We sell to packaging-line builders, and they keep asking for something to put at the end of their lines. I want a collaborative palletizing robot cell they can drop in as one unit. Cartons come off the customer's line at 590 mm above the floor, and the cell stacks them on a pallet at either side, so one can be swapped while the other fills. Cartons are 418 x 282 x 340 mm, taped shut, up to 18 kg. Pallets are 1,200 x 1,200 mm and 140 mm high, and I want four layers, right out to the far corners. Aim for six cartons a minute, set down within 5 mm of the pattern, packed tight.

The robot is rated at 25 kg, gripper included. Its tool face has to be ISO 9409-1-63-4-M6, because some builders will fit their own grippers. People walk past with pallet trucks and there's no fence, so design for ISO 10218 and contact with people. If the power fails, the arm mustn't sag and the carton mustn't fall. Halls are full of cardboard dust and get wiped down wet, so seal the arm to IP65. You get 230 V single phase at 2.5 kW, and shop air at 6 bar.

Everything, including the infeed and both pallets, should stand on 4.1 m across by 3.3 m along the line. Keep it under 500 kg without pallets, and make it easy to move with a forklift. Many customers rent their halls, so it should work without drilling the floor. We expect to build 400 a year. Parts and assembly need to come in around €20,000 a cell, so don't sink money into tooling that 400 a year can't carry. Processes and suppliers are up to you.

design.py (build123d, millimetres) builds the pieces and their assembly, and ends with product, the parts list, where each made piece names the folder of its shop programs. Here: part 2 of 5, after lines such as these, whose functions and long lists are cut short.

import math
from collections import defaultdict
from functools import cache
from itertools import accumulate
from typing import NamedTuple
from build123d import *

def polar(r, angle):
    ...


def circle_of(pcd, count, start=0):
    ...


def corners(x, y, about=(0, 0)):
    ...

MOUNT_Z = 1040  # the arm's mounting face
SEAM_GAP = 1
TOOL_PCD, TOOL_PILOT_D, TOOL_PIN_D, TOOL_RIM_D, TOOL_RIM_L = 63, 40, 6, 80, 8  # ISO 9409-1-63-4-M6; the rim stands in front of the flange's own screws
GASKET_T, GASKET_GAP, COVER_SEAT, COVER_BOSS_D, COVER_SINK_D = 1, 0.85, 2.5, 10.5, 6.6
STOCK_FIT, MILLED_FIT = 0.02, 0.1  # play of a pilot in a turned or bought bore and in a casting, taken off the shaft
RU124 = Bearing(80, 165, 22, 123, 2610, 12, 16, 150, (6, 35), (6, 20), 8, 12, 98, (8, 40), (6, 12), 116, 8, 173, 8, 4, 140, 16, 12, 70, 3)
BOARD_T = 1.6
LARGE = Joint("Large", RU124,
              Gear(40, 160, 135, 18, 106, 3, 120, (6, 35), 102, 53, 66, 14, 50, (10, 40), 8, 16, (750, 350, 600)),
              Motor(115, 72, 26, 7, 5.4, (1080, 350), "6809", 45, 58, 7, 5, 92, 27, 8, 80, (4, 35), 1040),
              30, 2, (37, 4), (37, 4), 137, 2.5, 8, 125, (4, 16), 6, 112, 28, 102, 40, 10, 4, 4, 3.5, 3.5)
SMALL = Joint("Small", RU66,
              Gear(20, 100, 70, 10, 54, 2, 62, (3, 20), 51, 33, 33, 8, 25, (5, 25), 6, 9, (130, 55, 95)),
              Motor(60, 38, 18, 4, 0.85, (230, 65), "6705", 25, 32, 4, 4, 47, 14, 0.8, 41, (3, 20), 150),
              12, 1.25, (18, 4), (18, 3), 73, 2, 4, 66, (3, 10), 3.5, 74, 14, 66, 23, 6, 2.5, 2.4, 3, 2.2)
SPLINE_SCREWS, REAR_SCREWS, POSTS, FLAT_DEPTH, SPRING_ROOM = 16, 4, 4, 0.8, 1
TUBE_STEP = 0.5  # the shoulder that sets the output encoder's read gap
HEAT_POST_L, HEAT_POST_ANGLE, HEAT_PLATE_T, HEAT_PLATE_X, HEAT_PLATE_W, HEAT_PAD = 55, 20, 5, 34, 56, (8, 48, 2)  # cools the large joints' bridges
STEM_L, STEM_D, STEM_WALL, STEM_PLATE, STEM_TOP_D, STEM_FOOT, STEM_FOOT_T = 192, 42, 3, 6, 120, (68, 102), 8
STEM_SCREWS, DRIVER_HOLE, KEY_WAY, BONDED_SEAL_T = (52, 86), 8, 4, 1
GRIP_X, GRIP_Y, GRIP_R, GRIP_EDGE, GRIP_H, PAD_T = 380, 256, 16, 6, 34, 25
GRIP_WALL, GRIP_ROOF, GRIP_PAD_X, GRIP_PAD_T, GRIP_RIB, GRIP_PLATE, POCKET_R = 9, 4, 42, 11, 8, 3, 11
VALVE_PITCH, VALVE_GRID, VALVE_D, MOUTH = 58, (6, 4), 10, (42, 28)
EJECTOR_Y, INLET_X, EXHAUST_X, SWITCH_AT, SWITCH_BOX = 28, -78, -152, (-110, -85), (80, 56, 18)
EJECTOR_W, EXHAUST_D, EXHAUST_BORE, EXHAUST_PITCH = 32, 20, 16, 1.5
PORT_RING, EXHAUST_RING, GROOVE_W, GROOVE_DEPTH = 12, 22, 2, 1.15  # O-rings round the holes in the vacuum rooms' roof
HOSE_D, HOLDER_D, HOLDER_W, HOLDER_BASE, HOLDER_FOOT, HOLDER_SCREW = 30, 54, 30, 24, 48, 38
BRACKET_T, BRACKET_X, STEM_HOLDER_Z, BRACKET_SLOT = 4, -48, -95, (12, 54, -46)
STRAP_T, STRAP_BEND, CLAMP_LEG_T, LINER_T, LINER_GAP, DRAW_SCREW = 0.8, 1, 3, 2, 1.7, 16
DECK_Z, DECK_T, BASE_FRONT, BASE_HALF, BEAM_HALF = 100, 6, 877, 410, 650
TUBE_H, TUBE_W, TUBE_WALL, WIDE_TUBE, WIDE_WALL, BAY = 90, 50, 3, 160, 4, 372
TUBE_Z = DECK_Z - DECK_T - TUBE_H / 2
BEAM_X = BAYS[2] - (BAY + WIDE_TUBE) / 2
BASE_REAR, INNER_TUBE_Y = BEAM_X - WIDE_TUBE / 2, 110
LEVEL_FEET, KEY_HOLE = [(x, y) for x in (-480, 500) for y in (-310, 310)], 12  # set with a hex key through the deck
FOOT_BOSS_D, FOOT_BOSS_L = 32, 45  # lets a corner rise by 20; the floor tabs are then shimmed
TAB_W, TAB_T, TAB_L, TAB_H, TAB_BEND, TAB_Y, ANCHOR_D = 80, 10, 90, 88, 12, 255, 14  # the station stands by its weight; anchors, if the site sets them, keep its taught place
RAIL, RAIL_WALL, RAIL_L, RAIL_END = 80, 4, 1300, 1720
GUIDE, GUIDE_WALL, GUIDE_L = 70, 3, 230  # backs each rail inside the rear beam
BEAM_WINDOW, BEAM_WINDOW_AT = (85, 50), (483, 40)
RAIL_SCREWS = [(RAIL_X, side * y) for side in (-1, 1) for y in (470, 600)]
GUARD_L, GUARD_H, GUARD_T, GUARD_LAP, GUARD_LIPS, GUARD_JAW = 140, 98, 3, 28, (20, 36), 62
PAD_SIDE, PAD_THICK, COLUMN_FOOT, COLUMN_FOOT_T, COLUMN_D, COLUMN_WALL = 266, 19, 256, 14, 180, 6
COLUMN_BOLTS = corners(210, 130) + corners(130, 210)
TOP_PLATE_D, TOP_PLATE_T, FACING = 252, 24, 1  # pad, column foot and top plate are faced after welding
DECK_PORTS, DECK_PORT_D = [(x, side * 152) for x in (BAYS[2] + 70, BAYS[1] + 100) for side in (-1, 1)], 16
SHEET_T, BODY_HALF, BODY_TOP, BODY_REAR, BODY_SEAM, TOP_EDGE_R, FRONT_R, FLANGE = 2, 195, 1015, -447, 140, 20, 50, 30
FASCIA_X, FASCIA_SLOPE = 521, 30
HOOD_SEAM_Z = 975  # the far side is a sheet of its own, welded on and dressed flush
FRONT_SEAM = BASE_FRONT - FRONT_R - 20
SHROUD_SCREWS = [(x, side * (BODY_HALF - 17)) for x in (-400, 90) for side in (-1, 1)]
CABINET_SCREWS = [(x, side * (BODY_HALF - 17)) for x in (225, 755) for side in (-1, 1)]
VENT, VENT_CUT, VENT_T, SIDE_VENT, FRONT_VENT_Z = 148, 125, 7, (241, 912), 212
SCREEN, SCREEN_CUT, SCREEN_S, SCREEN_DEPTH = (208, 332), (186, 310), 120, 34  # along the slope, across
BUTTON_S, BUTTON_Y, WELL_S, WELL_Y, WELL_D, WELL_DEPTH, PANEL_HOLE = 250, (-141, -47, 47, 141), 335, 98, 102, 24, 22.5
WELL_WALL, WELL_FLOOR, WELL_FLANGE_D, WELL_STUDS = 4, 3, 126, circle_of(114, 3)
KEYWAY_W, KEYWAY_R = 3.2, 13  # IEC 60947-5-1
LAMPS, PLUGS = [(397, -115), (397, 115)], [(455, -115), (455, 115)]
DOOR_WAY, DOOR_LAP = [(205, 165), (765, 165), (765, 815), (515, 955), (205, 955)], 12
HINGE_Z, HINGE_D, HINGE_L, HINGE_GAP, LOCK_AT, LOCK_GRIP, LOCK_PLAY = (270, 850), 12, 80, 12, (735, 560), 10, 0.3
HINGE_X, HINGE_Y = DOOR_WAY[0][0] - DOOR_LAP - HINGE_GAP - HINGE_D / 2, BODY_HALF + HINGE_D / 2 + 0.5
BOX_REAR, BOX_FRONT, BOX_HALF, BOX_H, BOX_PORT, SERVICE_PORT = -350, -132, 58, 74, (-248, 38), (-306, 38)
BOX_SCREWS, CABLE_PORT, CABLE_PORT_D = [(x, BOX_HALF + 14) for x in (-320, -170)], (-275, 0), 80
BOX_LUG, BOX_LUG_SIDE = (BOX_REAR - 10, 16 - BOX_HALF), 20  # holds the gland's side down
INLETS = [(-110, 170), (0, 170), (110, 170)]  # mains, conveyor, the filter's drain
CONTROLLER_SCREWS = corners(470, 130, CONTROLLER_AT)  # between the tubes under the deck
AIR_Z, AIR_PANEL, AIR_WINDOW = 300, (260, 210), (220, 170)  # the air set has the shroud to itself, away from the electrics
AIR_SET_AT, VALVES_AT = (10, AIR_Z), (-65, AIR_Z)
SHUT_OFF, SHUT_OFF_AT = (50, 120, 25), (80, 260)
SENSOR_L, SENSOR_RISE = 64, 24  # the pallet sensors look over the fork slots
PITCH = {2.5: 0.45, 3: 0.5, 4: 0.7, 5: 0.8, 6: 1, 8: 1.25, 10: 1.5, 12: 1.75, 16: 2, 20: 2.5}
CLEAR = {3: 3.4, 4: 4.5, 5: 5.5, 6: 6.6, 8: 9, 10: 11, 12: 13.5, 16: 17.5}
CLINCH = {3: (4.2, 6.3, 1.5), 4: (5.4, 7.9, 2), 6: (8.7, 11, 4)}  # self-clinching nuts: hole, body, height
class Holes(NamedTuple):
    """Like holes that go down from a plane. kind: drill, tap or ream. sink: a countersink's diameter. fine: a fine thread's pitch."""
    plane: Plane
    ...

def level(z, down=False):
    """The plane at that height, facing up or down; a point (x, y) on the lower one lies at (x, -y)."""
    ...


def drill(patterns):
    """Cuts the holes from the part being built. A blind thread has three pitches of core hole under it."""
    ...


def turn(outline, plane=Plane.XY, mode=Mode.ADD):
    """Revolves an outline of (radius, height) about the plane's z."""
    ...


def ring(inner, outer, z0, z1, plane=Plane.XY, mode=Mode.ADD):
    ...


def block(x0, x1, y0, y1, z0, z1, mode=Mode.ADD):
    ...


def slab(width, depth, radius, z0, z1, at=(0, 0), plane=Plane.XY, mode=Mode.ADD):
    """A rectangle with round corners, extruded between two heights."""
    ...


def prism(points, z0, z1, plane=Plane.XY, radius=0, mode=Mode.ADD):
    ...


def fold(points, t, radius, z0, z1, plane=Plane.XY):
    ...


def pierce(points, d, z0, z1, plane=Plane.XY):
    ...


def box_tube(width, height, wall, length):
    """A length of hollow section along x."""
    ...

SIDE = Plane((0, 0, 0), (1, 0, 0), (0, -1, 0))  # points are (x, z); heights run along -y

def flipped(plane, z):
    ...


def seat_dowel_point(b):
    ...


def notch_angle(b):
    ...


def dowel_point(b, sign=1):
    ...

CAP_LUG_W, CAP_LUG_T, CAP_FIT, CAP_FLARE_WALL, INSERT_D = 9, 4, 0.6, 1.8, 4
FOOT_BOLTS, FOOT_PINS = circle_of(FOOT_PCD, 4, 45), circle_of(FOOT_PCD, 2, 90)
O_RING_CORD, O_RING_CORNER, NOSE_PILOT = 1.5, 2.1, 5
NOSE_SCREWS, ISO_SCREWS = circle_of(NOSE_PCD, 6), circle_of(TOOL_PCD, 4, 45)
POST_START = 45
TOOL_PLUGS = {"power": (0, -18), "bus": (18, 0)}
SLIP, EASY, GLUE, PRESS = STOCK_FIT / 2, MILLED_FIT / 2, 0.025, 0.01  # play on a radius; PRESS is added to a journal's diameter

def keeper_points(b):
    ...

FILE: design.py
def sensor_outline(j):
    """The torque sensor: its thin waist carries the circular spline's reaction to the housing."""
    b, g, bore = j.bearing, j.gear, j.waist_d / 2 - j.waist_wall
    relief = [(b.race / 2 + 2, b.back), (b.race / 2 + 2, b.back - 1), (bore, b.back - 1)] if bore < b.race / 2 + 1 else [(bore, b.back)]
    return [(g.pilot_d / 2, j.spline_front, 0.5), (j.waist_d / 2, j.spline_front, 0.5), (j.waist_d / 2, b.seat), (b.seat_d / 2 - EASY, b.seat, 0.5),
            (b.seat_d / 2 - EASY, b.back + b.rim_t, 0.3), (b.od / 2, b.back + b.rim_t, 0.5), (b.od / 2, b.back), *relief,
            (bore, j.spline_front + j.spline_flange), (g.pilot_d / 2, j.spline_front + j.spline_flange)]


def spline_holes(j):
    return Holes(level(j.spline_front + j.spline_flange), circle_of(j.gear.pcd, SPLINE_SCREWS), CLEAR[j.gear.screw[0]], j.spline_flange)


def sensor_holes(j):
    b = j.bearing
    return [Holes(level(b.back), circle_of(b.outer_pcd, b.outer_count), CLEAR[b.outer_screw[0]], b.seat_t),
            Holes(level(b.back), keeper_points(b), b.keeper_screw[0], b.seat_t, "tap"), Holes(level(b.back), seat_dowel_point(b), b.dowel[0], b.seat_t, "ream"), spline_holes(j)]


def make_torque_sensor(j):
    with BuildPart() as part:
        turn(sensor_outline(j))
        drill(sensor_holes(j))
    return part.part


def output_flange_outline(j):
    b, pilot, bore = j.bearing, j.tube_d / 2 + 1.5 - SLIP, j.tube_d / 2 - j.tube_wall
    return [(bore, b.face, 1), (b.flange_d / 2 - EASY, b.face, 0.8), (b.flange_d / 2 - EASY, b.proud), (b.bore / 2 - SLIP, b.proud), (b.bore / 2 - SLIP, j.boss, 0.8),
            (pilot, j.boss), (pilot, j.boss - 3, 0.3), (j.tube_d / 2 + SLIP, j.boss - 3, 0.3), (j.tube_d / 2 + SLIP, j.tube_front), (bore, j.tube_front)]


def output_flange_holes(j):
    b, g, face = j.bearing, j.gear, level(j.bearing.face)
    return [Holes(face, circle_of(g.boss_pcd, g.boss_count), CLEAR[g.boss_screw[0]], b.face - j.boss),
            Holes(face, circle_of(b.inner_pcd, b.inner_count), CLEAR[b.inner_screw[0]], b.flange_t), Holes(face, dowel_point(b), b.dowel[0], b.flange_t, "ream")]


def make_output_flange(j):
    with BuildPart() as part:
        turn(output_flange_outline(j))
        drill(output_flange_holes(j))
    return part.part


def cable_tube_outline(j):
    """Ground for its bearing and its seal; the step behind them seats the output encoder's ring."""
    bore, outer, seat_r, end = j.tube_d / 2 - j.tube_wall, j.tube_d / 2 - SLIP, j.tube_d / 2 - TUBE_STEP - SLIP, j.reader - BOARD_T
    return [(bore, end), (seat_r, end, 0.2), (seat_r, j.ring_2), (outer, j.ring_2), (outer, j.tube_front), (bore, j.tube_front)]


def make_cable_tube(j):
    with BuildPart() as part:
        turn(cable_tube_outline(j))
    return part.part


def make_hub_ring():
    """Spreads the load of a link's screws on the casting."""
    b = RU124
    with BuildPart() as part:
        ring(2 * b.inner_pcd - b.flange_d + 2, b.flange_d - 2, 0, b.washer_t)
        pierce(circle_of(b.inner_pcd, b.inner_count), CLEAR[b.inner_screw[0]], 0, b.washer_t)
    return part.part


def motor_housing_outline(j):
    g, m = j.gear, j.motor
    ball, stator = m.ball_od / 2, m.od / 2
    return [(g.pilot_d / 2, j.spline_back, 0.5), (j.barrel / 2, j.spline_back, 0.5), (j.barrel / 2, j.joint_face, 0.5), (stator + GLUE, j.joint_face, 0.5),
            (stator + GLUE, j.stack_front), (stator - 2, j.stack_front), (stator - 2, j.room), (ball + SLIP, j.room, 0.5), (ball + SLIP, j.ball_1), (ball - 1.5, j.ball_1),
            (ball - 1.5, j.ball_1 + 1.5), (ball, j.ball_1 + 1.5), (ball, j.seal, 0.5), (g.pilot_d / 2, j.seal)]


def motor_housing_holes(j):
    g, m = j.gear, j.motor
    return [Holes(level(j.spline_back), circle_of(g.pcd, SPLINE_SCREWS), g.screw[0], g.screw[1] - j.spline_flange - g.width + 2, "tap", blind=True),
            Holes(level(j.joint_face, down=True), circle_of(j.rear_pcd, REAR_SCREWS), j.rear_screw[0], j.rear_screw[1] - m.ball_w + 1.5, "tap", blind=True)]


def make_motor_housing(j):
    with BuildPart() as part:
        turn(motor_housing_outline(j))
        drill(motor_housing_holes(j))
    return part.part


def rear_flange_outline(j):
    """The rear bearing floats in it, on a wave spring."""
    m, floor = j.motor, j.ball_2 - j.motor.ball_w - SPRING_ROOM
    return [(m.ball_od / 2 + SLIP, j.ball_2, 0.5), (m.od / 2, j.ball_2, 0.5), (m.od / 2, j.joint_face), (j.barrel / 2, j.joint_face, 0.3), (j.barrel / 2, j.rear, 0.5),
            (m.ball_od / 2 - 1.5, j.rear), (m.ball_od / 2 - 1.5, floor), (m.ball_od / 2 + SLIP, floor)]


def brake_points(j):
    return circle_of(j.motor.brake_pcd, 3, 90)


HEAT_POSTS = [polar(LARGE.rear_pcd / 2, side * HEAT_POST_ANGLE) for side in (-1, 1)]


def rear_flange_holes(j):
    m, back, through = j.motor, level(j.rear, down=True), j.ball_2 - j.rear
    return [Holes(back, circle_of(j.rear_pcd, REAR_SCREWS), CLEAR[j.rear_screw[0]], through), Holes(back, circle_of(j.post_pcd, POSTS, POST_START), 3, through, "tap"),
            Holes(back, brake_points(j), m.brake_screw[0], through, "tap"), Holes(back, [(j.lead_r, 0)], j.lead_d, through),
            *[Holes(back, HEAT_POSTS, 5, j.joint_face - j.rear, "tap")] * (j is LARGE)]


def make_rear_flange(j):
    with BuildPart() as part:
        turn(rear_flange_outline(j))
        drill(rear_flange_holes(j))
    return part.part


def shaft_flats(j):
    """The seats of the wave generator and the brake's hub, each with a flat: from, to."""
    return (j.cup_end + 1, j.cup_end + 1 + j.gear.wave_w), (j.brake_back, j.rear - 2)


def flat_x(j):
    return j.motor.journal / 2 - 1 - FLAT_DEPTH


def journal_r(j):
    """Ground to k5, for the ball bearings' inner rings."""
    return (j.motor.journal + PRESS) / 2


def rotor_bore(j):
    return j.tube_ball[0] - 2


def rotor_shaft_outline(j):
    """Its bore takes a lip seal at the gear's end and the cable tube's bearing at the other."""
    r, bore, (wave, brake), end = j.motor.journal / 2, rotor_bore(j) / 2, shaft_flats(j), j.ring_1 - j.ring_t
    (seal, seal_w), (ball, ball_w) = j.tube_seal, j.tube_ball
    return [(bore, wave[1] - seal_w), (seal / 2, wave[1] - seal_w), (seal / 2, wave[1], 0.3),
            (r - 1, wave[1], 0.5), (r - 1, wave[0]), (journal_r(j), wave[0], 0.5), (journal_r(j), j.room), (r + 1, j.room), (r + 1, j.stack_front + 3),
            (r + 5, j.stack_front + 3, 0.5), (r + 5, j.stack_front), (r + 3 - GLUE, j.stack_front), (r + 3 - GLUE, j.stack_back, 0.5), (r + 1, j.stack_back),
            (r + 1, j.ball_2), (journal_r(j), j.ball_2), (journal_r(j), brake[1], 0.5), (r - 1, brake[1]),
            (r - 1, j.ring_1, 0.3), (r - 2 - GLUE, j.ring_1), (r - 2 - GLUE, end, 0.3), (ball / 2 + SLIP, end, 0.3), (ball / 2 + SLIP, end + ball_w), (bore, end + ball_w)]


def make_rotor_shaft(j):
    wave, brake = shaft_flats(j)
    with BuildPart() as part:
        turn(rotor_shaft_outline(j))
        for z0, z1 in (wave, (j.ring_1, brake[1])):
            block(flat_x(j), j.motor.journal, -j.motor.journal, j.motor.journal, z0, z1, Mode.SUBTRACT)
    return part.part


def board_holes(j):
    return Holes(level(BOARD_T), circle_of(j.post_pcd, POSTS, POST_START), 3.2, BOARD_T)


# The drive board's plugs: angle on the board, and share of its radius. The last four look toward the motor.
PLUGS_AT = {"power in": (90, 0.8), "power out": (-90, 0.8), "wrist out": (119, 0.82), "bus in": (157, 0.82), "bus out": (203, 0.82),
            "motor": (0, 0.86), "brake": (68, 0.86), "encoder": (180, 0.86), "sensor": (-114, 0.86)}
TERMINAL_PITCH, TERMINAL_HOLE, PIN_PITCH = 14, 4.3, 5  # the large board takes its 48 V on screw terminals with ring lugs
MOTOR_PEGS, PEG_HOLE, WIRE_PITCH, WIRE_HOLE = [(52.1, side * 10.9) for side in (-1, 1)], 3, 6, 2.1


def plug_point(j, name):
    return polar(PLUGS_AT[name][1] * j.board_d / 2, PLUGS_AT[name][0])


def bundle_point(j, side):
    """Where a cable passes the board's bore, with the power cores toward +y; side: 1 and -1 for those, 0 for the bus."""
    return polar(j.bundle_r, 90 - 60 * side if side else -90)


def make_board(j, holes=()):
    with BuildPart() as part:
        ring(j.board_bore, j.board_d, 0, BOARD_T)
        drill([board_holes(j), *holes])
    return part.part


def pole_points(at, pitch):
    return [(at[0] + side * pitch / 2, at[1]) for side in (-1, 1)]


def make_large_drive_board():
    """With the holes under its terminals' screws, and for the pegs of the motor's plug."""
    screws = [p for name in ("power in", "power out") for p in pole_points(plug_point(LARGE, name), TERMINAL_PITCH)]
    return make_board(LARGE, [Holes(level(BOARD_T), screws, TERMINAL_HOLE, BOARD_T), Holes(level(BOARD_T), MOTOR_PEGS, PEG_HOLE, BOARD_T)])


def make_tool_board():
    return make_board(SMALL, [Holes(level(BOARD_T), pole_points(TOOL_PLUGS["power"], WIRE_PITCH), WIRE_HOLE, BOARD_T)])


def make_heat_plate():
    """Takes the bridge's heat to the rear flange; its slot clears the pins of the motor's plug."""
    with BuildPart() as part:
        ring(0, LARGE.barrel + 2, 0, HEAT_PLATE_T)
        block(HEAT_PLATE_X, LARGE.barrel, -HEAT_PLATE_W / 2, HEAT_PLATE_W / 2, 0, HEAT_PLATE_T, Mode.INTERSECT)
        slab(60, 20, 3, 0, HEAT_PLATE_T, (HEAT_PLATE_X + HEAT_PAD[0] + 32.5, 0), mode=Mode.SUBTRACT)
        pierce(HEAT_POSTS, CLEAR[5], 0, HEAT_PLATE_T)
    return part.part


# ---------------------------------------------------------------- bought parts of the joints
def roller_race(b, gap):
    r, middle = b.race / 2 + gap, b.proud - b.width / 2
    return [(r, b.back), (r, middle - 3), (r + 3, middle), (r, middle + 3), (r, b.proud)]


def make_roller_outer(b):
    points = circle_of(b.outer_pcd, b.outer_count) + keeper_points(b)
    with BuildPart() as part:
        turn([*roller_race(b, 0.02), (b.od / 2, b.proud, 0.6), (b.od / 2, b.back, 0.6)])
        drill([Holes(level(b.proud), points, CLEAR[b.outer_screw[0]], b.width), Holes(level(b.proud), points, 1.5 * b.outer_screw[0] + 2, b.sunk)])
    return part.part


def roller_inner_holes(b):
    return [Holes(level(b.proud), circle_of(b.inner_pcd, b.inner_count), b.inner_screw[0], b.width, "tap")]


def make_roller_inner(b):
    with BuildPart() as part:
        turn([*roller_race(b, -0.02), (b.bore / 2, b.proud, 0.6), (b.bore / 2, b.back, 0.6)])
        drill(roller_inner_holes(b))
    return part.part


def make_circular_spline(j):
    g = j.gear
    with BuildPart() as part:
        ring(g.cup_d + 0.1, g.od, j.spline_back, j.spline_front)
        ring(g.cup_d + 0.1, g.pilot_d - STOCK_FIT, j.cup_end, j.spline_front + g.pilot_l)
        drill([Holes(level(j.spline_front), circle_of(g.pcd, SPLINE_SCREWS), CLEAR[g.screw[0]], g.width)])
    return part.part


CUP_WALL = 0.7


def flexspline_holes(j):
    g = j.gear
    return [Holes(level(j.boss), circle_of(g.boss_pcd, g.boss_count), g.boss_screw[0], g.boss_t, "tap")]


def make_flexspline(j):
    g, bore, web = j.gear, j.tube_d / 2 + 1.5, j.boss - 4
    with BuildPart() as part:
        turn([(bore, j.boss), (g.boss_d / 2, j.boss), (g.boss_d / 2, web), (g.cup_d / 2, web, 1.5), (g.cup_d / 2, j.cup_end), (g.cup_d / 2 - CUP_WALL, j.cup_end),
              (g.cup_d / 2 - CUP_WALL, web - CUP_WALL, 1.1), (g.boss_d / 2, web - CUP_WALL), (g.boss_d / 2, j.boss - g.boss_t), (bore, j.boss - g.boss_t)])
        drill(flexspline_holes(j))
    return part.part


def flat_bore(j, z0, z1):
    """Cuts the bore that fits the rotor shaft's flat, with room for retaining compound."""
    with BuildSketch(level(z0)) as bore:
        Circle(j.motor.journal / 2 - 1 + GLUE)
        split(bisect_by=Plane.YZ.offset(flat_x(j) + GLUE), keep=Keep.BOTTOM)
    extrude(bore.sketch, z1 - z0, mode=Mode.SUBTRACT)


def make_wave_generator(j):
    (z0, z1), outer = shaft_flats(j)[0], j.gear.cup_d - 2 * CUP_WALL - 0.1
    with BuildPart() as part:
        ring(0, outer, z0, z1)
        ring(0.82 * outer, 0.92 * outer, z1 - 2, z1, mode=Mode.SUBTRACT)
        flat_bore(j, z0, z1)
    return part.part


def make_stator(j):
    m, bore = j.motor, j.motor.rotor_d + 1.2
    coil = (m.od - 6 - bore - 3) / 2
    with BuildPart() as part:
        ring(bore, m.od, j.stack_back, j.stack_front)
        with Locations((0, 0, j.stack_back + m.stack / 2)):
            with PolarLocations((bore + 2 + coil) / 2, 12):
                Box(coil, 0.23 * bore, m.stack + 2 * m.winding)
    return part.part


def make_rotor(j):
    with BuildPart() as part:
        ring(j.motor.journal + 6, j.motor.rotor_d, j.stack_back, j.stack_front)
    return part.part


def ball_ring(bore, od, width, outer):
    """The inner ring carries the row of balls, which runs in the outer ring's groove."""
    middle, seat_r, groove = (bore + od) / 4 + (0.02 if outer else -0.02), (od if outer else bore) / 2, (od - bore) / 8
    with BuildPart() as part:
        turn([(seat_r, 0, 0.3), (seat_r, width, 0.3), (middle, width), (middle, width / 2 + groove), (middle + groove, width / 2), (middle, width / 2 - groove), (middle, 0)])
    return part.part


def make_ball_ring(j, outer):
    return ball_ring(j.motor.journal, j.motor.ball_od, j.motor.ball_w, outer)


def make_tube_ball_ring(j, outer):
    return ball_ring(j.tube_d, *j.tube_ball, outer)


def make_wave_spring(j):
    """Three waves, which stand 0.3 higher than their room and preload the rotor's bearings."""
    m, t = j.motor, 0.3
    floor, outer = j.ball_2 - m.ball_w - SPRING_ROOM, m.ball_od / 2 - 0.1
    rims = [Edge.make_spline([Vector(*polar(r, a), floor + SPRING_ROOM * (1 + polar(1, 3 * a)[0]) / 2) for a in range(0, 360, 15)], periodic=True) for r in (outer - 1.5, outer)]
    with BuildPart() as part:
        extrude(Face.make_surface_from_curves(*rims), t, dir=(0, 0, 1))
    return part.part


def lip_seal(shaft, bore, width, front):
    inner, outer, z = shaft / 2 - 0.15, bore / 2 + 0.1, front - width
    with BuildPart() as part:
        turn([(outer, z), (outer, front), (outer - 1, front), (outer - 1, z + 1), (inner + 1.2, z + 1), (inner + 0.8, front - 0.5), (inner, front - 1), (inner + 0.4, z)])
    return part.part


def make_shaft_seal(j):
    return lip_seal(j.motor.journal, j.motor.ball_od, j.motor.seal_w, j.seal)


def make_tube_seal(j):
    return lip_seal(j.tube_d, *j.tube_seal, shaft_flats(j)[0][1])


def make_cable_sleeve(j):
    """Lines the hollow axis, so that the twisting cables rub on no edge."""
    bore = j.tube_d - 2 * j.tube_wall
    with BuildPart() as part:
        ring(bore - 1, bore - 2 * GLUE, j.reader - BOARD_T - 0.5, j.bearing.face + 0.5)
    return part.part


def make_cable_grip(j):
    """Sits in the drive board's bore and holds the cables, so that their twist stays off the terminals."""
    r = j.board_bore / 2
    with BuildPart() as part:
        turn([(0, -2), (r - 0.6, -2), (r + 0.8, 0), (r + 0.2, 0), (r + 0.2, BOARD_T), (r + 1, BOARD_T), (r + 1, BOARD_T + 2, 0.5), (0, BOARD_T + 2)])
        for side in (-1, 0, 1):
            pierce([bundle_point(j, side)], j.core_d if side else j.bus_d, -2, BOARD_T + 2)
    return part.part


def make_heat_pad():
    width, length, t = HEAT_PAD
    with BuildPart() as part:
        slab(width, length, 1, -t, 0, (HEAT_PLATE_X + 2 + width / 2, 0))
    return part.part


def make_face_seal(b):
    inner, outer, lip = b.od / 2 + 0.3, b.seat_d / 2 + 0.1, SEAM_GAP + 0.3
    with BuildPart() as part:
        turn([(inner, b.back + b.rim_t), (outer, b.back + b.rim_t), (outer, -1), (outer - 0.3, lip), (outer - 1.5, lip), (inner, -1)])
    return part.part


def make_brake(j):
    m = j.motor
    with BuildPart() as part:
        ring(m.journal + 5, m.brake_d, j.brake_back, j.rear)
        ring(0, m.brake_pcd - 6, j.rear - 7.05, j.rear - 3.95, mode=Mode.SUBTRACT)
        drill([Holes(level(j.brake_back, down=True), brake_points(j), CLEAR[m.brake_screw[0]], m.brake_l)])
    return part.part


def make_brake_disc(j):
    m, top = j.motor, shaft_flats(j)[1][1]
    with BuildPart() as part:
        ring(0, m.journal + 4, top - 9, top)
        ring(0, m.brake_pcd - 7, j.rear - 7, j.rear - 4)
        flat_bore(j, top - 9, top)
    return part.part


def make_motor_ring(j):
    with BuildPart() as part:
        ring(j.motor.journal - 4, j.motor.journal + 9, j.ring_1 - j.ring_t, j.ring_1)
    return part.part


def make_output_ring(j):
    with BuildPart() as part:
        ring(j.tube_d - 2 * TUBE_STEP, j.tube_d + 10, j.ring_2 - j.ring_t, j.ring_2)
    return part.part


def make_encoder_board(j):
    """One board with a read head for each ring, on four ears."""
    outer = j.tube_d / 2 + 5
    with BuildPart() as part:
        with BuildSketch(level(j.reader - BOARD_T)):
            Circle(j.motor.brake_d / 2 - 5)
            for angle in (POST_START, -POST_START):
                SlotCenterToCenter(j.post_pcd, 8, rotation=angle)
            Circle(j.tube_d / 2 + 1, mode=Mode.SUBTRACT)
        extrude(amount=BOARD_T)
        block(outer + 1, outer + 5, -3, 3, j.reader, j.ring_1 - j.ring_t - 0.5)
        block(-outer, 3.5 - outer, -3, 3, j.reader, j.ring_2 - j.ring_t - 0.5)
        drill([Holes(level(j.reader), circle_of(j.post_pcd, POSTS, POST_START), 3.2, BOARD_T)])
    return part.part


def gauge_z(j):
    return j.bearing.seat - 7


def make_gauge(j):
    """A foil with four full bridges round the sensor's waist, and its solder tab."""
    r = j.waist_d / 2
    with BuildPart() as part:
        ring(2 * (r + GLUE), 2 * r + 0.8, gauge_z(j) - 3, gauge_z(j) + 3)
        with Locations(Rot(0, 0, notch_angle(j.bearing))):
            block(r + 0.1, r + 2.6, -2, 2, gauge_z(j) - 3, gauge_z(j) + 3)
    return part.part


def post_threads(length, stud, d=3):
    return [{"male": True, "d": d, "pitch": PITCH[d], "from": [0, 0, 0], "to": [0, 0, -stud]},
            {"male": False, "d": d, "pitch": PITCH[d], "from": [0, 0, length], "to": [0, 0, length - min(d + 4, length - 0.8)]}]


def make_post(length, stud, d=3, across=5.5):
    with BuildPart() as part:
        hexagon(across, 0, length)
        ring(0, d, -stud, 0)
        drill([Holes(level(length), [(0, 0)], d, min(d + 4, length - 0.8))])
    return part.part


# ---------------------------------------------------------------- standard parts
CAP_HEADS = {3: (5.5, 2.5), 4: (7, 3), 5: (8.5, 4), 6: (10, 5), 8: (13, 6), 10: (16, 8), 12: (18, 10)}  # head, key
BUTTON_HEADS = {3: (5.7, 1.65, 2), 4: (7.6, 2.2, 2.5), 5: (9.5, 2.75, 3), 6: (10.5, 3.3, 4), 8: (14, 4.4, 5)}
NUTS, WASHER_T, SMALL_WASHER_T = {4: (7, 3.2), 5: (8, 4.7), 6: (10, 5.2), 12: (18, 10.8)}, 0.7, 0.5


def hexagon(across, z0, z1, mode=Mode.ADD):
    with BuildSketch(level(z0)) as outline:
        RegularPolygon(across / 2, 6, major_radius=False)
    extrude(outline.sketch, z1 - z0, mode=mode)


def make_screw(standard, d, length):
    with BuildPart() as part:
        if standard == "ISO4762":
            (head, key), top = CAP_HEADS[d], d
            turn([(0, -length), (d / 2, -length), (d / 2, 0), (head / 2, 0), (head / 2, d), (0, d)])
        elif standard == "ISO7380":
            head, top, key = BUTTON_HEADS[d]
            turn([(0, -length), (d / 2, -length), (d / 2, 0), (head / 2, 0), (head / 2, 0.25 * top), (0.32 * head, top), (0, top)])
        elif standard == "ISO4026":
            key, top = d / 2, 0
            turn([(0, -length), (d / 2, -length, d / 6), (d / 2, 0), (0, 0)])
        else:
            key, top = BUTTON_HEADS[d][2], 0
            turn([(0, -length), (d / 2, -length), (d / 2, -0.62 * d), (1.12 * d, 0), (0, 0)])
        hexagon(key, top - 0.4 * d, top, Mode.SUBTRACT)
    return part.part


def make_nut(d):
    with BuildPart() as part:
        hexagon(NUTS[d][0], 0, NUTS[d][1])
        ring(0, d, 0, NUTS[d][1], mode=Mode.SUBTRACT)
    return part.part


def make_locknut():
    with BuildPart() as part:
        add(make_nut(5))
        ring(5, 7.2, NUTS[5][1], 6.2)
    return part.part


def make_clinch_nut(d):
    shank, body, height = CLINCH[d]
    with BuildPart() as part:
        turn([(d / 2, -0.9), (shank / 2, -0.9), (shank / 2, 0), (body / 2, 0), (body / 2, height), (d / 2, height)])
    return part.part


def make_insert():
    with BuildPart() as part:
        ring(3, INSERT_D, -CAP_LUG_T, 0)
    return part.part


def make_o_ring(bore):
    with BuildPart() as part:
        Torus((bore + O_RING_CORD) / 2, O_RING_CORD / 2)
    return part.part


def make_washer(bore, d, t):
    with BuildPart() as part:
        ring(bore, d, 0, t)
    return part.part


def make_grommet():
    with BuildPart() as part:
        r, hole = DECK_PORT_D / 2, DECK_PORT_D / 2 - 3
        turn([(hole, 2), (r + 2, 2, 1), (r + 2, 0), (r + 0.2, 0), (r + 0.2, -DECK_T), (r + 0.8, -DECK_T), (r - 1, -DECK_T - 3), (hole, -DECK_T - 3)])
    return part.part


def make_dowel(d, length):
    with BuildPart() as part:
        turn([(0, 0), (d / 2, 0, 0.4), (d / 2, length, 0.4), (0, length)])
    return part.part


# ================================================================ gripper and hose holders
def stem_flange_outline():
    pilot = TOOL_PILOT_D / 2 - EASY
    return [(0, 4), (pilot, 4, 0.5), (pilot, 0), (STEM_TOP_D / 2, 0, 0.5), (STEM_TOP_D / 2, -STEM_PLATE, 0.5), (0, -STEM_PLATE)]


def stem_flange_holes():
    return [Holes(level(0), ISO_SCREWS, CLEAR[6], STEM_PLATE), Holes(level(0), [(TOOL_PCD / 2, 0)], TOOL_PIN_D, STEM_PLATE, "ream"),
            Holes(level(4), [(0, 0)], 4, STEM_PLATE + 4)]  # vent for the weld


def make_stem_flange():
    with BuildPart() as part:
        turn(stem_flange_outline())
        drill(stem_flange_holes())
    return part.part


def make_stem_tube():
    with BuildPart() as part:
        ring(STEM_D - 2 * STEM_WALL, STEM_D, STEM_FOOT_T - STEM_L, -STEM_PLATE)
    return part.part


def stem_foot_holes():
    """Threads for the gripper, and a straight way for the driver to the screws of the stem's flange."""
    return [Holes(level(STEM_FOOT_T), corners(*STEM_SCREWS), 6, STEM_FOOT_T, "tap"), Holes(level(STEM_FOOT_T), ISO_SCREWS, DRIVER_HOLE, STEM_FOOT_T)]


def make_stem_foot():
    with BuildPart() as part:
        slab(*STEM_FOOT, 6, 0, STEM_FOOT_T)
        drill(stem_foot_holes())
    return part.part


GRIP_SCREWS = [(x, side * (GRIP_Y - GRIP_WALL) / 2) for x in (-145, -58, 58, 145) for side in (-1, 1)] + [(side * (GRIP_X - GRIP_WALL) / 2, 0) for side in (-1, 1)]
VALVES = [(VALVE_PITCH * (i - (VALVE_GRID[0] - 1) / 2), VALVE_PITCH * (k - (VALVE_GRID[1] - 1) / 2)) for i in range(VALVE_GRID[0]) for k in range(VALVE_GRID[1])]
ZONE_SWITCH_AT = SWITCH_AT[0], -SWITCH_AT[1]  # watches the far zone from inside
EJECTOR_PORTS = [(x, side * EJECTOR_Y) for x in (INLET_X, EXHAUST_X) for side in (-1, 1)]


def gripper_pockets():
    """Two vacuum zones, each shallower under the stem: width, depth, centre, roof."""
    inner_x, zone = GRIP_X - 2 * GRIP_WALL, (GRIP_Y - GRIP_RIB) / 2 - GRIP_WALL
    middle, end = (GRIP_RIB + zone) / 2, inner_x / 2 - GRIP_PAD_X
    return ([(inner_x, zone, (0, side * middle), GRIP_PAD_T) for side in (-1, 1)]
            + [(end, zone, (way * (GRIP_PAD_X + end / 2), side * middle), GRIP_ROOF) for side in (-1, 1) for way in (-1, 1)])


def gripper_holes():
    top = level(0)
    return [Holes(top, corners(*STEM_SCREWS), CLEAR[6], GRIP_PAD_T), Holes(top, EJECTOR_PORTS[:2] + [SWITCH_AT, ZONE_SWITCH_AT], 10.2, GRIP_ROOF),
            Holes(top, EJECTOR_PORTS[2:], EXHAUST_D + 0.5, GRIP_ROOF), Holes(level(-GRIP_H, down=True), GRIP_SCREWS, 3, 8, "tap", blind=True)]


def make_gripper_body():
    with BuildPart() as part:
        slab(GRIP_X, GRIP_Y, GRIP_R, -GRIP_H, 0)
        fillet(part.faces().sort_by(Axis.Z)[-1].edges(), GRIP_EDGE)
        for width, depth, at, roof in gripper_pockets():
            slab(width, depth, POCKET_R, -GRIP_H, -roof, at, mode=Mode.SUBTRACT)
        drill(gripper_holes())
    return part.part


def make_gripper_gasket():
    with BuildPart() as part:
        slab(GRIP_X, GRIP_Y, GRIP_R, 0, GASKET_T)
        for width, depth, at, _ in gripper_pockets()[:2]:
            slab(width - 2, depth - 2, POCKET_R, 0, GASKET_T, at, mode=Mode.SUBTRACT)
        pierce(GRIP_SCREWS, CLEAR[3], 0, GASKET_T)
    return part.part


def valve_plate_holes():
    return [Holes(level(0, down=True), VALVES, VALVE_D, GRIP_PLATE, "ream"), Holes(level(0, down=True), GRIP_SCREWS, CLEAR[3], GRIP_PLATE, sink=6.9)]


def make_valve_plate():
    with BuildPart() as part:
        slab(GRIP_X, GRIP_Y, GRIP_R, 0, GRIP_PLATE)
        drill(valve_plate_holes())
    return part.part


def key_ways():
    return [Holes(level(0), GRIP_SCREWS, KEY_WAY, PAD_T)]


def make_foam_pad():
    """Comes off with the valve plate, whose screws the key reaches through it."""
    with BuildPart() as part:
        with BuildSketch():
            RectangleRounded(GRIP_X, GRIP_Y, GRIP_R)
            with Locations(*VALVES):
                SlotOverall(*MOUTH, mode=Mode.SUBTRACT)
        extrude(amount=-PAD_T)
        drill(key_ways())
    return part.part


def make_check_valve():
    """A cartridge whose ball rises to its seat when no carton covers the hole. The vacuum draws its collar against the plate."""
    with BuildPart() as part:
        turn([(2, -2), (6.5, -2), (6.5, 0), (VALVE_D / 2 + 0.05, 0), (VALVE_D / 2 + 0.05, 9, 0.6), (1.5, 9), (1.5, 8), (3.5, 6), (3.5, -1), (2, -1)])
    return part.part


def ring_groove(bore, plane):
    """An O-ring's groove in a face; the plane's z points out of it."""
    ring(bore, bore + 2 * GROOVE_W, -GROOVE_DEPTH, 0, plane, Mode.SUBTRACT)


def ejector_holes():
    return [Holes(level(0), [(INLET_X, 0)], 10, 10, "tap"), Holes(level(0), [(EXHAUST_X, 0)], EXHAUST_D, 10, "tap", fine=EXHAUST_PITCH)]


def make_ejector():
    with BuildPart() as part:
        slab(INLET_X - EXHAUST_X + EJECTOR_W, EJECTOR_W, 3, -17, 0, ((INLET_X + EXHAUST_X) / 2, 0))
        drill(ejector_holes())
        for bore, x in ((PORT_RING, INLET_X), (EXHAUST_RING, EXHAUST_X)):
            ring_groove(bore, Plane((x, 0, 0)))
        pierce([((INLET_X + EXHAUST_X) / 2, 0)], 12, -17, -6)
    return part.part


def stud_thread(d, length, pitch=None):
    return [{"male": True, "d": d, "pitch": pitch or PITCH[d], "from": [0, 0, 0], "to": [0, 0, -length]}]


def make_air_fitting():
    with BuildPart() as part:
        hexagon(17, 0, 6)
        turn([(3, -12), (5, -12), (5, 0), (7, 0), (7, 19), (4, 19), (4, 4), (3, 4)])
        ring_groove(PORT_RING, level(0, down=True))
    return part.part


def make_silencer():
    with BuildPart() as part:
        hexagon(27, 0, 7)
        ring(EXHAUST_BORE, EXHAUST_D, -12, 0)
        ring(0, 22, 0, 6, mode=Mode.SUBTRACT)
        ring(EXHAUST_BORE, 24, 0, 2)
    return part.part


def make_vacuum_switch():
    with BuildPart() as part:
        slab(*SWITCH_BOX[:2], 3, 0, SWITCH_BOX[2])
        ring(3, 10, -12, 0)
        ring_groove(PORT_RING, level(0, down=True))
    return part.part


def make_zone_switch():
    with BuildPart() as part:
        turn([(0, 16), (9, 16), (9, 0), (5, 0), (5, -9), (0, -9)])
        ring_groove(PORT_RING, level(0, down=True))
    return part.part


def make_panel_nut(d, across, height):
    with BuildPart() as part:
        hexagon(across, -height, 0)
        ring(0, d, -height, 0, mode=Mode.SUBTRACT)
    return part.part


def nut_thread(d, height, pitch):
    return [{"male": False, "d": d, "pitch": pitch, "from": [0, 0, 0], "to": [0, 0, -height]}]


def make_hose_bracket():
    """Hangs under two screws of the stem's flange."""
    screws = [p for p in ISO_SCREWS if p[0] < 0]
    with BuildPart() as part:
        fold([(-14, -BRACKET_T / 2), (BRACKET_X, -BRACKET_T / 2), (BRACKET_X, STEM_HOLDER_Z - 14)], BRACKET_T, BRACKET_T, -31, 31, SIDE)
        ring(0, STEM_D + 8, -BRACKET_T, 0, mode=Mode.SUBTRACT)
        pierce(screws, CLEAR[6], -BRACKET_T, 0)
        for side in (-1, 1):
            prism([(side * 31, -22), (side * 18, -38), (side * 18, -130), (side * 31, -130)], -60, -40, Plane.YZ, mode=Mode.SUBTRACT)
        pierce([(0, STEM_HOLDER_Z + STEM_PLATE)], CLEAR[5], -60, -40, Plane.YZ)
        slab(*BRACKET_SLOT[:2], 3, -60, -40, (0, BRACKET_SLOT[2]), Plane.YZ, Mode.SUBTRACT)
    return part.part


def make_hose_holder():
    """The hose runs along z; the foot points to -x."""
    with BuildPart() as part:
        ring(0, HOLDER_D, -HOLDER_W / 2, HOLDER_W / 2)
        chamfer(part.edges().filter_by(GeomType.CIRCLE), 3)
        block(-HOLDER_FOOT, 0, -HOLDER_BASE / 2, HOLDER_BASE / 2, -12, 12)
        block(0, HOLDER_D / 2 + 3, -7, 7, -10, 10)
        ring(0, HOSE_D + 1, -HOLDER_W / 2, HOLDER_W / 2, mode=Mode.SUBTRACT)
        pierce([(-HOLDER_SCREW, 0)], CLEAR[5], -HOLDER_BASE, HOLDER_BASE, SIDE)
    return part.part


END_HOLDER = 28


def end_holder_holes():
    return [Holes(Plane((END_HOLDER, 0, 0), (0, 1, 0), (1, 0, 0)), [(0, 0)], 5, 10, "tap")]


def make_end_holder():
    with BuildPart() as part:
        ring(0, 46, -HOLDER_W / 2, HOLDER_W / 2)
        block(0, END_HOLDER, -14, 14, -HOLDER_W / 2, HOLDER_W / 2)
        ring(0, HOSE_D + 1, -HOLDER_W / 2, HOLDER_W / 2, mode=Mode.SUBTRACT)
        drill(end_holder_holes())
    return part.part


def clamp_screws(clamp):
    """One screw carries the holder; where the legs are long, a second draws the band shut."""
    return [clamp.reach - HOLDER_SCREW] + [clamp.r + DRAW_SCREW] * (clamp.reach - HOLDER_FOOT > clamp.r + DRAW_SCREW + 8)

def make_strap(clamp):
    """A band round the link, whose ears lie on the two legs."""
    inside, ear_y, flat, bend = clamp.r + LINER_GAP, (HOLDER_BASE + STRAP_T) / 2 + CLAMP_LEG_T, 3 * STRAP_T, STRAP_BEND + STRAP_T / 2
    middle, angle = inside + STRAP_T / 2, 0
    for _ in range(30):
        angle = math.asin((ear_y + flat * math.cos(angle) + bend * (1 - math.sin(angle))) / middle)
    screw = clamp_screws(clamp)[-1]
    half = [(screw + 9, ear_y), ((middle - ear_y * math.sin(angle)) / math.cos(angle), ear_y), (*polar(middle / math.sin(angle / 2), 90 + math.degrees(angle) / 2), inside)]
    with BuildPart() as part:
        fold(half + [(x, -y, *r) for x, y, *r in half[::-1]], STRAP_T, STRAP_BEND, -clamp.width / 2, clamp.width / 2)
        pierce([(screw, 0)], CLEAR[5], -ear_y - 2, ear_y + 2, SIDE)
    return part.part


def make_clamp_leg(clamp):
    """Stands on the liner and carries the holder."""
    start, end = math.sqrt((clamp.r + LINER_GAP) ** 2 - (HOLDER_BASE / 2) ** 2), clamp.reach - HOLDER_D / 2 + 2
    with BuildPart() as part:
        slab(end - start, clamp.width, 2, 0, CLAMP_LEG_T, ((start + end) / 2, 0))
        pierce([(x, 0) for x in clamp_screws(clamp)], CLEAR[5], 0, CLAMP_LEG_T)
    return part.part


def make_liner(clamp):
    with BuildPart() as part:
        ring(2 * clamp.r - 0.3, 2 * (clamp.r + LINER_T) - 0.3, 1 - clamp.width / 2, clamp.width / 2 - 1)
    return part.part


# ================================================================ base, rails and column
def deck_holes():
    return [Holes(level(DECK_T), CONTROLLER_SCREWS + RAIL_SCREWS, 6, DECK_T, "tap")]


def make_deck():
    wing = BEAM_X + WIDE_TUBE / 2
    half = [(BASE_FRONT, BASE_HALF), (wing, BASE_HALF), (wing, BEAM_HALF), (BASE_REAR, BEAM_HALF)]
    with BuildPart() as part:
        prism(half + [(x, -y) for x, y in half[::-1]], 0, DECK_T, radius=4)
        pierce(DECK_PORTS, DECK_PORT_D, 0, DECK_T)
        pierce(LEVEL_FEET, KEY_HOLE, 0, DECK_T)
        pierce(SHROUD_SCREWS + CABINET_SCREWS, CLEAR[6], 0, DECK_T)
        drill(deck_holes())
    return part.part


def make_frame_tube(length, mitres=()):
    """mitres: the ends, -1 and 1, that are cut for a corner; the long side is -y."""
    with BuildPart() as part:
        box_tube(TUBE_W, TUBE_H, TUBE_WALL, length)
        for end in mitres:
            split(bisect_by=Plane((end * (length - TUBE_W) / 2, 0, 0), z_dir=(end, 1, 0)), keep=Keep.BOTTOM)
    return part.part


def sensor_tube_holes():
    """The sensor screws in from outside, and draws its lead after it when it comes out."""
    return [Holes(SIDE.offset(TUBE_W / 2), [(0, SENSOR_RISE)], 12, TUBE_WALL, "tap", fine=1), Holes(flipped(SIDE, -TUBE_W / 2), [(0, -SENSOR_RISE)], 12.5, TUBE_WALL)]


def make_sensor_tube():
    with BuildPart() as part:
        box_tube(TUBE_W, TUBE_H, TUBE_WALL, BAY)
        drill(sensor_tube_holes())
    return part.part


def make_fork_tube():
    with BuildPart() as part:
        box_tube(WIDE_TUBE, TUBE_H, WIDE_WALL, 2 * BASE_HALF)
    return part.part


def rear_beam_holes():
    return [Holes(level(TUBE_H / 2), [(y, BEAM_X - x) for x, y in RAIL_SCREWS], 14, WIDE_WALL)]


def make_rear_beam():
    with BuildPart() as part:
        box_tube(WIDE_TUBE, TUBE_H, WIDE_WALL, 2 * BEAM_HALF)
        drill(rear_beam_holes())
        for side in (-1, 1):
            slab(*BEAM_WINDOW, 6, WIDE_TUBE / 2 - WIDE_WALL, WIDE_TUBE / 2, (side * BEAM_WINDOW_AT[0], BEAM_WINDOW_AT[1] - TUBE_Z), SIDE, Mode.SUBTRACT)
    return part.part


def make_rail():
    with BuildPart() as part:
        box_tube(RAIL, RAIL, RAIL_WALL, RAIL_L)
    return part.part


def make_rail_guide():
    with BuildPart() as part:
        box_tube(GUIDE, GUIDE, GUIDE_WALL, GUIDE_L)
    return part.part


def make_pallet_stop(width, height, t):
    with BuildPart() as part:
        slab(width, height, 4, 0, t)
    return part.part


def make_floor_tab():
    with BuildPart() as part:
        fold([(TAB_T / 2, TAB_H), (TAB_T / 2, TAB_T / 2), (TAB_L, TAB_T / 2)], TAB_T, TAB_BEND, -TAB_W / 2, TAB_W / 2, SIDE)
        fillet(part.edges().filter_by(Axis.Z).group_by(Axis.X)[-1], 8)
        pierce([(TAB_L - 22, 0)], ANCHOR_D, 0, TAB_T)
    return part.part


def make_guard_cheek():
    """A side of the C-shaped bracket at a rail's end; x runs outward."""
    top, low, high = GUARD_H - 2 * GUARD_T, GUARD_LIPS[1] - GUARD_T, GUARD_H - GUARD_T - GUARD_LIPS[0]
    tip = GUARD_L - GUARD_T
    with BuildPart() as part:
        prism([(0, 0), (tip - 4, 0), (tip, 4), (tip, low), (GUARD_JAW, low), (GUARD_JAW, high), (tip, high), (tip, top - 4), (tip - 4, top), (22, top)], 0, GUARD_T)
        prism([(28, low), (GUARD_JAW - 10, low), (GUARD_JAW - 10, high), (36, high)], 0, GUARD_T, radius=2, mode=Mode.SUBTRACT)
    return part.part


def make_guard_lid(lip, start):
    with BuildPart() as part:
        fold([(start, GUARD_T / 2), (GUARD_L - GUARD_T / 2, GUARD_T / 2), (GUARD_L - GUARD_T / 2, lip)], GUARD_T, GUARD_T, -RAIL / 2, RAIL / 2, SIDE)
    return part.part


def foot_plate_holes(thread, t):
    return [Holes(level(t), [(0, 0)], thread, t, "tap")]


def make_foot_plate(side, thread, t):
    with BuildPart() as part:
        slab(side, side, 4, 0, t)
        drill(foot_plate_holes(thread, t))
    return part.part


def make_foot_boss():
    with BuildPart() as part:
        ring(0, FOOT_BOSS_D, 0, FOOT_BOSS_L)
        drill(foot_plate_holes(16, FOOT_BOSS_L))
    return part.part


def make_levelling_foot(d, thread, height):
    with BuildPart() as part:
        turn([(0, 0), (d / 2, 0, 1), (d / 2, 10), (d / 4, 22), (thread, 24), (thread, 32), (thread / 2, 32), (thread / 2, height), (0, height)])
        hexagon(thread / 2, height - 8, height, Mode.SUBTRACT)
    return part.part


def foot_thread(thread, height):
    return [{"male": True, "d": thread, "pitch": PITCH[thread], "from": [0, 0, 32], "to": [0, 0, height]}]


def make_proximity_switch():
    with BuildPart() as part:
        hexagon(17, 0, 4)
        ring(0, 12, -SENSOR_L, 0)
    return part.part


def column_pad_holes():
    return [Holes(level(PAD_THICK), COLUMN_BOLTS, 12, PAD_THICK, "tap")]


def make_earth_stud():
    with BuildPart() as part:
        turn([(0, 0), (6, 0), (6, 3), (3, 3), (3, 14), (0, 14)])
    return part.part


def column_pad_blank(stock=0):
    with BuildPart() as part:
        slab(PAD_SIDE, PAD_SIDE, 10, 0, PAD_THICK + stock)
    return part.part


def make_column_pad():
    with BuildPart() as part:
        add(column_pad_blank())
        drill(column_pad_holes())
    return part.part


def make_weld_stud():
    with BuildPart() as part:
        turn([(0, 0), (2, 0), (2, 12, 0.3), (0, 12)])
    return part.part


def column_foot_holes():
    return [Holes(level(0, down=True), COLUMN_BOLTS, CLEAR[12], COLUMN_FOOT_T)]


def column_foot_blank(stock=0):
    with BuildPart() as part:
        slab(COLUMN_FOOT, COLUMN_FOOT, 15, -stock, COLUMN_FOOT_T)
        pierce([(0, 0)], 120, -stock, COLUMN_FOOT_T)
    return part.part


def make_column_foot():
    with BuildPart() as part:
        add(column_foot_blank())
        drill(column_foot_holes())
    return part.part


COLUMN_Z = DECK_Z + PAD_THICK + COLUMN_FOOT_T, MOUNT_Z - TOP_PLATE_T


def make_column():
    with BuildPart() as part:
        ring(COLUMN_D - 2 * COLUMN_WALL, COLUMN_D, *COLUMN_Z)
    return part.part


def top_plate_holes():
    return [Holes(level(TOP_PLATE_T), FOOT_BOLTS, 12, TOP_PLATE_T, "tap"), Holes(level(TOP_PLATE_T), FOOT_PINS, 8, TOP_PLATE_T, "ream")]


def top_plate_blank(stock=0):
    with BuildPart() as part:
        ring(120, TOP_PLATE_D, 0, TOP_PLATE_T + stock)
    return part.part


def make_top_plate():
    with BuildPart() as part:
        add(top_plate_blank())
        drill(top_plate_holes())
    return part.part


# ================================================================ shroud and cabinet, where they stand
FASCIA = Plane((FASCIA_X, 0, BODY_TOP), (*polar(1, FASCIA_SLOPE)[:1], 0, -polar(1, FASCIA_SLOPE)[1]), (polar(1, FASCIA_SLOPE)[1], 0, polar(1, FASCIA_SLOPE)[0]))
UNDER_FASCIA = FASCIA.offset(-SHEET_T)


def hood(x0, x1):
    """The near side and the top in one sheet, with a flange on the deck and a lip for the far side."""
    y, low, top, r = BODY_HALF - SHEET_T / 2, DECK_Z + SHEET_T / 2, BODY_TOP - SHEET_T / 2, TOP_EDGE_R - SHEET_T
    fold([(FLANGE - BODY_HALF, low), (-y, low), (-y, top, r), (y, top, r), (y, HOOD_SEAM_Z)], SHEET_T, SHEET_T, x0, x1, Plane.YZ)


def far_side(x0, x1):
    y, low = BODY_HALF - SHEET_T / 2, DECK_Z + SHEET_T / 2
    fold([(BODY_HALF - FLANGE, low), (y, low), (y, HOOD_SEAM_Z)], SHEET_T, SHEET_T, x0, x1, Plane.YZ)


def flange_holes(screws, side):
    """For the clinch nuts that take the screws from under the deck."""
    return [Holes(level(DECK_Z, down=True), [(x, -y) for x, y in screws if y * side > 0], CLINCH[6][0], SHEET_T)]


def under_slope(sheet, inward):
    """Trims a sheet to the fascia; the laser leaves its edge square to the sheet."""
    outside = [f for f in sheet.faces() if f.area > 4 * SHEET_T * f.edges().sort_by(SortBy.LENGTH)[-1].length / 3 and f.normal_at().dot(inward(f.center())) < 0]
    return Solid.thicken(Shell([face.split(UNDER_FASCIA, Keep.BOTTOM) for face in outside]), -SHEET_T)


def shroud_holes():
    return [Holes(level(BODY_TOP), BOX_SCREWS + [BOX_LUG], CLINCH[4][0], SHEET_T)] + flange_holes(SHROUD_SCREWS, -1)


def make_shroud():
    with BuildPart() as part:
        hood(BODY_REAR, BODY_SEAM - 1)
        pierce([(0, 0)], TOP_PLATE_D + 4, BODY_TOP - 3, BODY_TOP)
        pierce([CABLE_PORT], CABLE_PORT_D, BODY_TOP - 3, BODY_TOP)
        drill(shroud_holes())
    return part.part


def make_shroud_side():
    with BuildPart() as part:
        far_side(BODY_REAR, BODY_SEAM - 1)
        drill(flange_holes(SHROUD_SCREWS, 1))
    return part.part


def end_wall():
    """Fills the hood's section; points are (y, z)."""
    half, top = BODY_HALF - SHEET_T, BODY_TOP - SHEET_T
    with BuildSketch() as outline:
        with Locations((0, (top + DECK_Z + SHEET_T) / 2)):
            Rectangle(2 * half, top - DECK_Z - SHEET_T)
        fillet(outline.vertices().group_by(Axis.Y)[-1], TOP_EDGE_R - SHEET_T)
        fillet(outline.vertices().group_by(Axis.Y)[0], SHEET_T)
    extrude(outline.sketch, SHEET_T)


AIR_FACE = Plane.YZ.offset(BODY_REAR)  # the air panel's inside; points are (y, z)
AIR_PANEL_SCREWS = corners(AIR_PANEL[0] - 20, AIR_PANEL[1] - 20, (0, AIR_Z))
AIR_STUDS = [(y, z + way * 48) for y, z in (AIR_SET_AT, VALVES_AT) for way in (-1, 1)]
SHUT_OFF_SCREWS = [(SHUT_OFF_AT[0], SHUT_OFF_AT[1] + way * 30) for way in (-1, 1)]


def shroud_wall_holes():
    return [Holes(level(SHEET_T), AIR_PANEL_SCREWS, CLINCH[4][0], SHEET_T)]


def make_shroud_wall():
    with BuildPart() as part:
        end_wall()
        pierce(INLETS, PANEL_HOLE, 0, SHEET_T)
        slab(*AIR_WINDOW, 10, 0, SHEET_T, (0, AIR_Z), mode=Mode.SUBTRACT)
        drill(shroud_wall_holes())
    return part.part


def air_panel_holes():
    return [Holes(level(0), SHUT_OFF_SCREWS, CLINCH[4][0], SHEET_T)]


def make_air_panel():
    with BuildPart() as part:
        slab(*AIR_PANEL, 6, -SHEET_T, 0, (0, AIR_Z))
        pierce(AIR_PANEL_SCREWS, CLEAR[4], -SHEET_T, 0)
        pierce([SHUT_OFF_AT], 16, -SHEET_T, 0)
        drill(air_panel_holes())
    return part.part


CABLE_WINDOW = (0, 440), (330, 600)


def make_cabinet_wall():
    with BuildPart() as part:
        end_wall()
        slab(*CABLE_WINDOW[1], 20, 0, SHEET_T, CABLE_WINDOW[0], mode=Mode.SUBTRACT)
    return part.part


def toward_middle(p):
    return Vector(0, -p.Y, (DECK_Z + BODY_TOP) / 2 - p.Z)


def make_cabinet_hood():
    with BuildPart() as blank:
        hood(BODY_SEAM, FRONT_SEAM)
    with BuildPart() as part:
        add(under_slope(blank.part, toward_middle))
        slab(VENT_CUT, VENT_CUT, 2, BODY_HALF - 3, BODY_HALF, SIDE_VENT, SIDE, Mode.SUBTRACT)
        pierce(LAMPS, PANEL_HOLE, BODY_TOP - 3, BODY_TOP)
        pierce(PLUGS, CLEAR[6], BODY_TOP - 3, BODY_TOP)
        drill(flange_holes(CABINET_SCREWS, -1))
    return part.part


def make_cabinet_side():
    with BuildPart() as blank:
        far_side(BODY_SEAM, FRONT_SEAM)
    with BuildPart() as part:
        add(under_slope(blank.part, toward_middle))
        prism(DOOR_WAY, -BODY_HALF, 3 - BODY_HALF, SIDE, 10, Mode.SUBTRACT)
        drill(flange_holes(CABINET_SCREWS, 1))
    return part.part


def make_cabinet_front():
    x, y = BASE_FRONT - SHEET_T / 2, BODY_HALF - SHEET_T / 2
    with BuildPart() as blank:
        fold([(FRONT_SEAM, -y), (x, -y), (x, y), (FRONT_SEAM, y)], SHEET_T, FRONT_R - SHEET_T, DECK_Z, BODY_TOP)
    with BuildPart() as part:
        add(under_slope(blank.part, lambda p: Vector(FRONT_SEAM - p.X, -p.Y, 0)))
        slab(VENT_CUT, VENT_CUT, 2, BASE_FRONT - 3, BASE_FRONT, (0, FRONT_VENT_Z), Plane.YZ, Mode.SUBTRACT)
    return part.part


WELLS, BUTTONS = [(WELL_S, -WELL_Y), (WELL_S, WELL_Y)], [(BUTTON_S, y) for y in BUTTON_Y]


def make_fascia():
    """x runs down the slope."""
    top, end = -6, (BASE_FRONT - FASCIA_X) / math.cos(math.radians(FASCIA_SLOPE)) + 1.5
    with BuildPart() as part:
        with BuildSketch(level(-SHEET_T)) as outline:
            with Locations(((top + end) / 2, 0)):
                Rectangle(end - top, 2 * BODY_HALF)
            fillet(outline.vertices().group_by(Axis.X)[-1], FRONT_R + 2)
            fillet(outline.vertices().group_by(Axis.X)[0], 24)
        extrude(amount=SHEET_T)
        slab(*SCREEN_CUT, 3, -SHEET_T, 0, (SCREEN_S, 0), mode=Mode.SUBTRACT)
        pierce(BUTTONS, PANEL_HOLE, -SHEET_T, 0)
        pierce(WELLS, WELL_D + 0.4, -SHEET_T, 0)
    return part.part


def well_outline():
    """Comes through the fascia from behind, and stands a little proud of it."""
    r, hole, flange, floor = WELL_D / 2, PANEL_HOLE / 2, WELL_FLANGE_D / 2, -WELL_DEPTH - WELL_FLOOR
    return [(r - WELL_WALL, 2, 0.5), (r, 2, 1), (r, -SHEET_T), (flange, -SHEET_T, 0.5), (flange, -SHEET_T - WELL_FLOOR, 0.5), (r, -SHEET_T - WELL_FLOOR),
            (r, floor, 1), (hole, floor), (hole, -WELL_DEPTH), (r - WELL_WALL, -WELL_DEPTH)]


def well_holes():
    return [Holes(level(-SHEET_T), WELL_STUDS, CLEAR[4], WELL_FLOOR)]


def make_well():
    with BuildPart() as part:
        turn(well_outline())
        block(0, KEYWAY_R, -KEYWAY_W / 2, KEYWAY_W / 2, -WELL_DEPTH - WELL_FLOOR, -WELL_DEPTH, Mode.SUBTRACT)
        drill(well_holes())
    return part.part


def make_door():
    grown = offset(Face(Wire.make_polygon(DOOR_WAY)), DOOR_LAP)
    with BuildPart() as part:
        extrude(grown, SHEET_T, dir=(0, 0, 1))
        pierce([LOCK_AT], PANEL_HOLE, 0, SHEET_T)
    return part.part


def make_hinge_half(upper):
    """A weld-on hinge: the lower half carries the pin, the upper one the door."""
    r = HINGE_D / 2
    with BuildPart() as part:
        if upper:
            ring(6.1, HINGE_D, 0, HINGE_L / 2)
            block(3.5, r + HINGE_GAP + 14, BODY_HALF + SHEET_T - HINGE_Y, -1, 0, HINGE_L / 2)
        else:
            ring(0, HINGE_D, -HINGE_L / 2, 0)
            ring(0, 6, 0, HINGE_L / 2 - 5)
            block(-r - 14, 0, BODY_HALF - HINGE_Y, -3, -HINGE_L / 2, 0)
    return part.part


def make_lock_body():
    with BuildPart() as part:
        slab(26, 116, 8, 0, 5)
        ring(0, 22, -14, 0)
        ring(0, 10.1, -14, 5, mode=Mode.SUBTRACT)
    return part.part


def lock_handle_holes():
    return [Holes(level(-17, down=True), [(0, 0)], 5, 10, "tap")]


def make_lock_handle():
    with BuildPart() as part:
        slab(14, 70, 5, 5, 11, (0, 25))
        ring(0, 10, -14, 5)
        block(-3.5, 3.5, -3.5, 3.5, -17, -14)
        drill(lock_handle_holes())
    return part.part


def make_lock_tongue():
    """Turns behind the cabinet's side; its ramps draw the door shut."""
    reach = DOOR_WAY[1][0] - LOCK_AT[0] + LOCK_GRIP
    with BuildPart() as part:
        block(-8, reach, -8, 8, -17, -14)
        block(22, reach, -8, 8, -14, -2 * SHEET_T - LOCK_PLAY)
        chamfer(part.edges().filter_by(Axis.X).group_by(Axis.Z)[-1], 3)
        block(-3.5, 3.5, -3.5, 3.5, -17, -14, Mode.SUBTRACT)
    return part.part


def make_hose_box():
    y, top = BOX_HALF - SHEET_T / 2, BOX_H - SHEET_T / 2
    with BuildPart() as part:
        fold([(-y, 0), (-y, top), (y, top), (y, SHEET_T / 2), (BOX_HALF + 24, SHEET_T / 2)], SHEET_T, SHEET_T, BOX_REAR + SHEET_T, BOX_FRONT, Plane.YZ)
        pierce([BOX_PORT], 40.5, BOX_HALF - 3, BOX_HALF, SIDE)
        slab(26, 20, 2, BOX_HALF - 3, BOX_HALF, SERVICE_PORT, SIDE, Mode.SUBTRACT)
        pierce(BOX_SCREWS, CLEAR[4], 0, 3)
    return part.part


def make_hose_box_end():
    with BuildPart() as part:
        with BuildSketch() as outline:
            Rectangle(2 * BOX_HALF, BOX_H, align=(Align.CENTER, Align.MIN))
            fillet(outline.vertices().group_by(Axis.Y)[-1], 2 * SHEET_T)
        extrude(amount=SHEET_T)
    return part.part
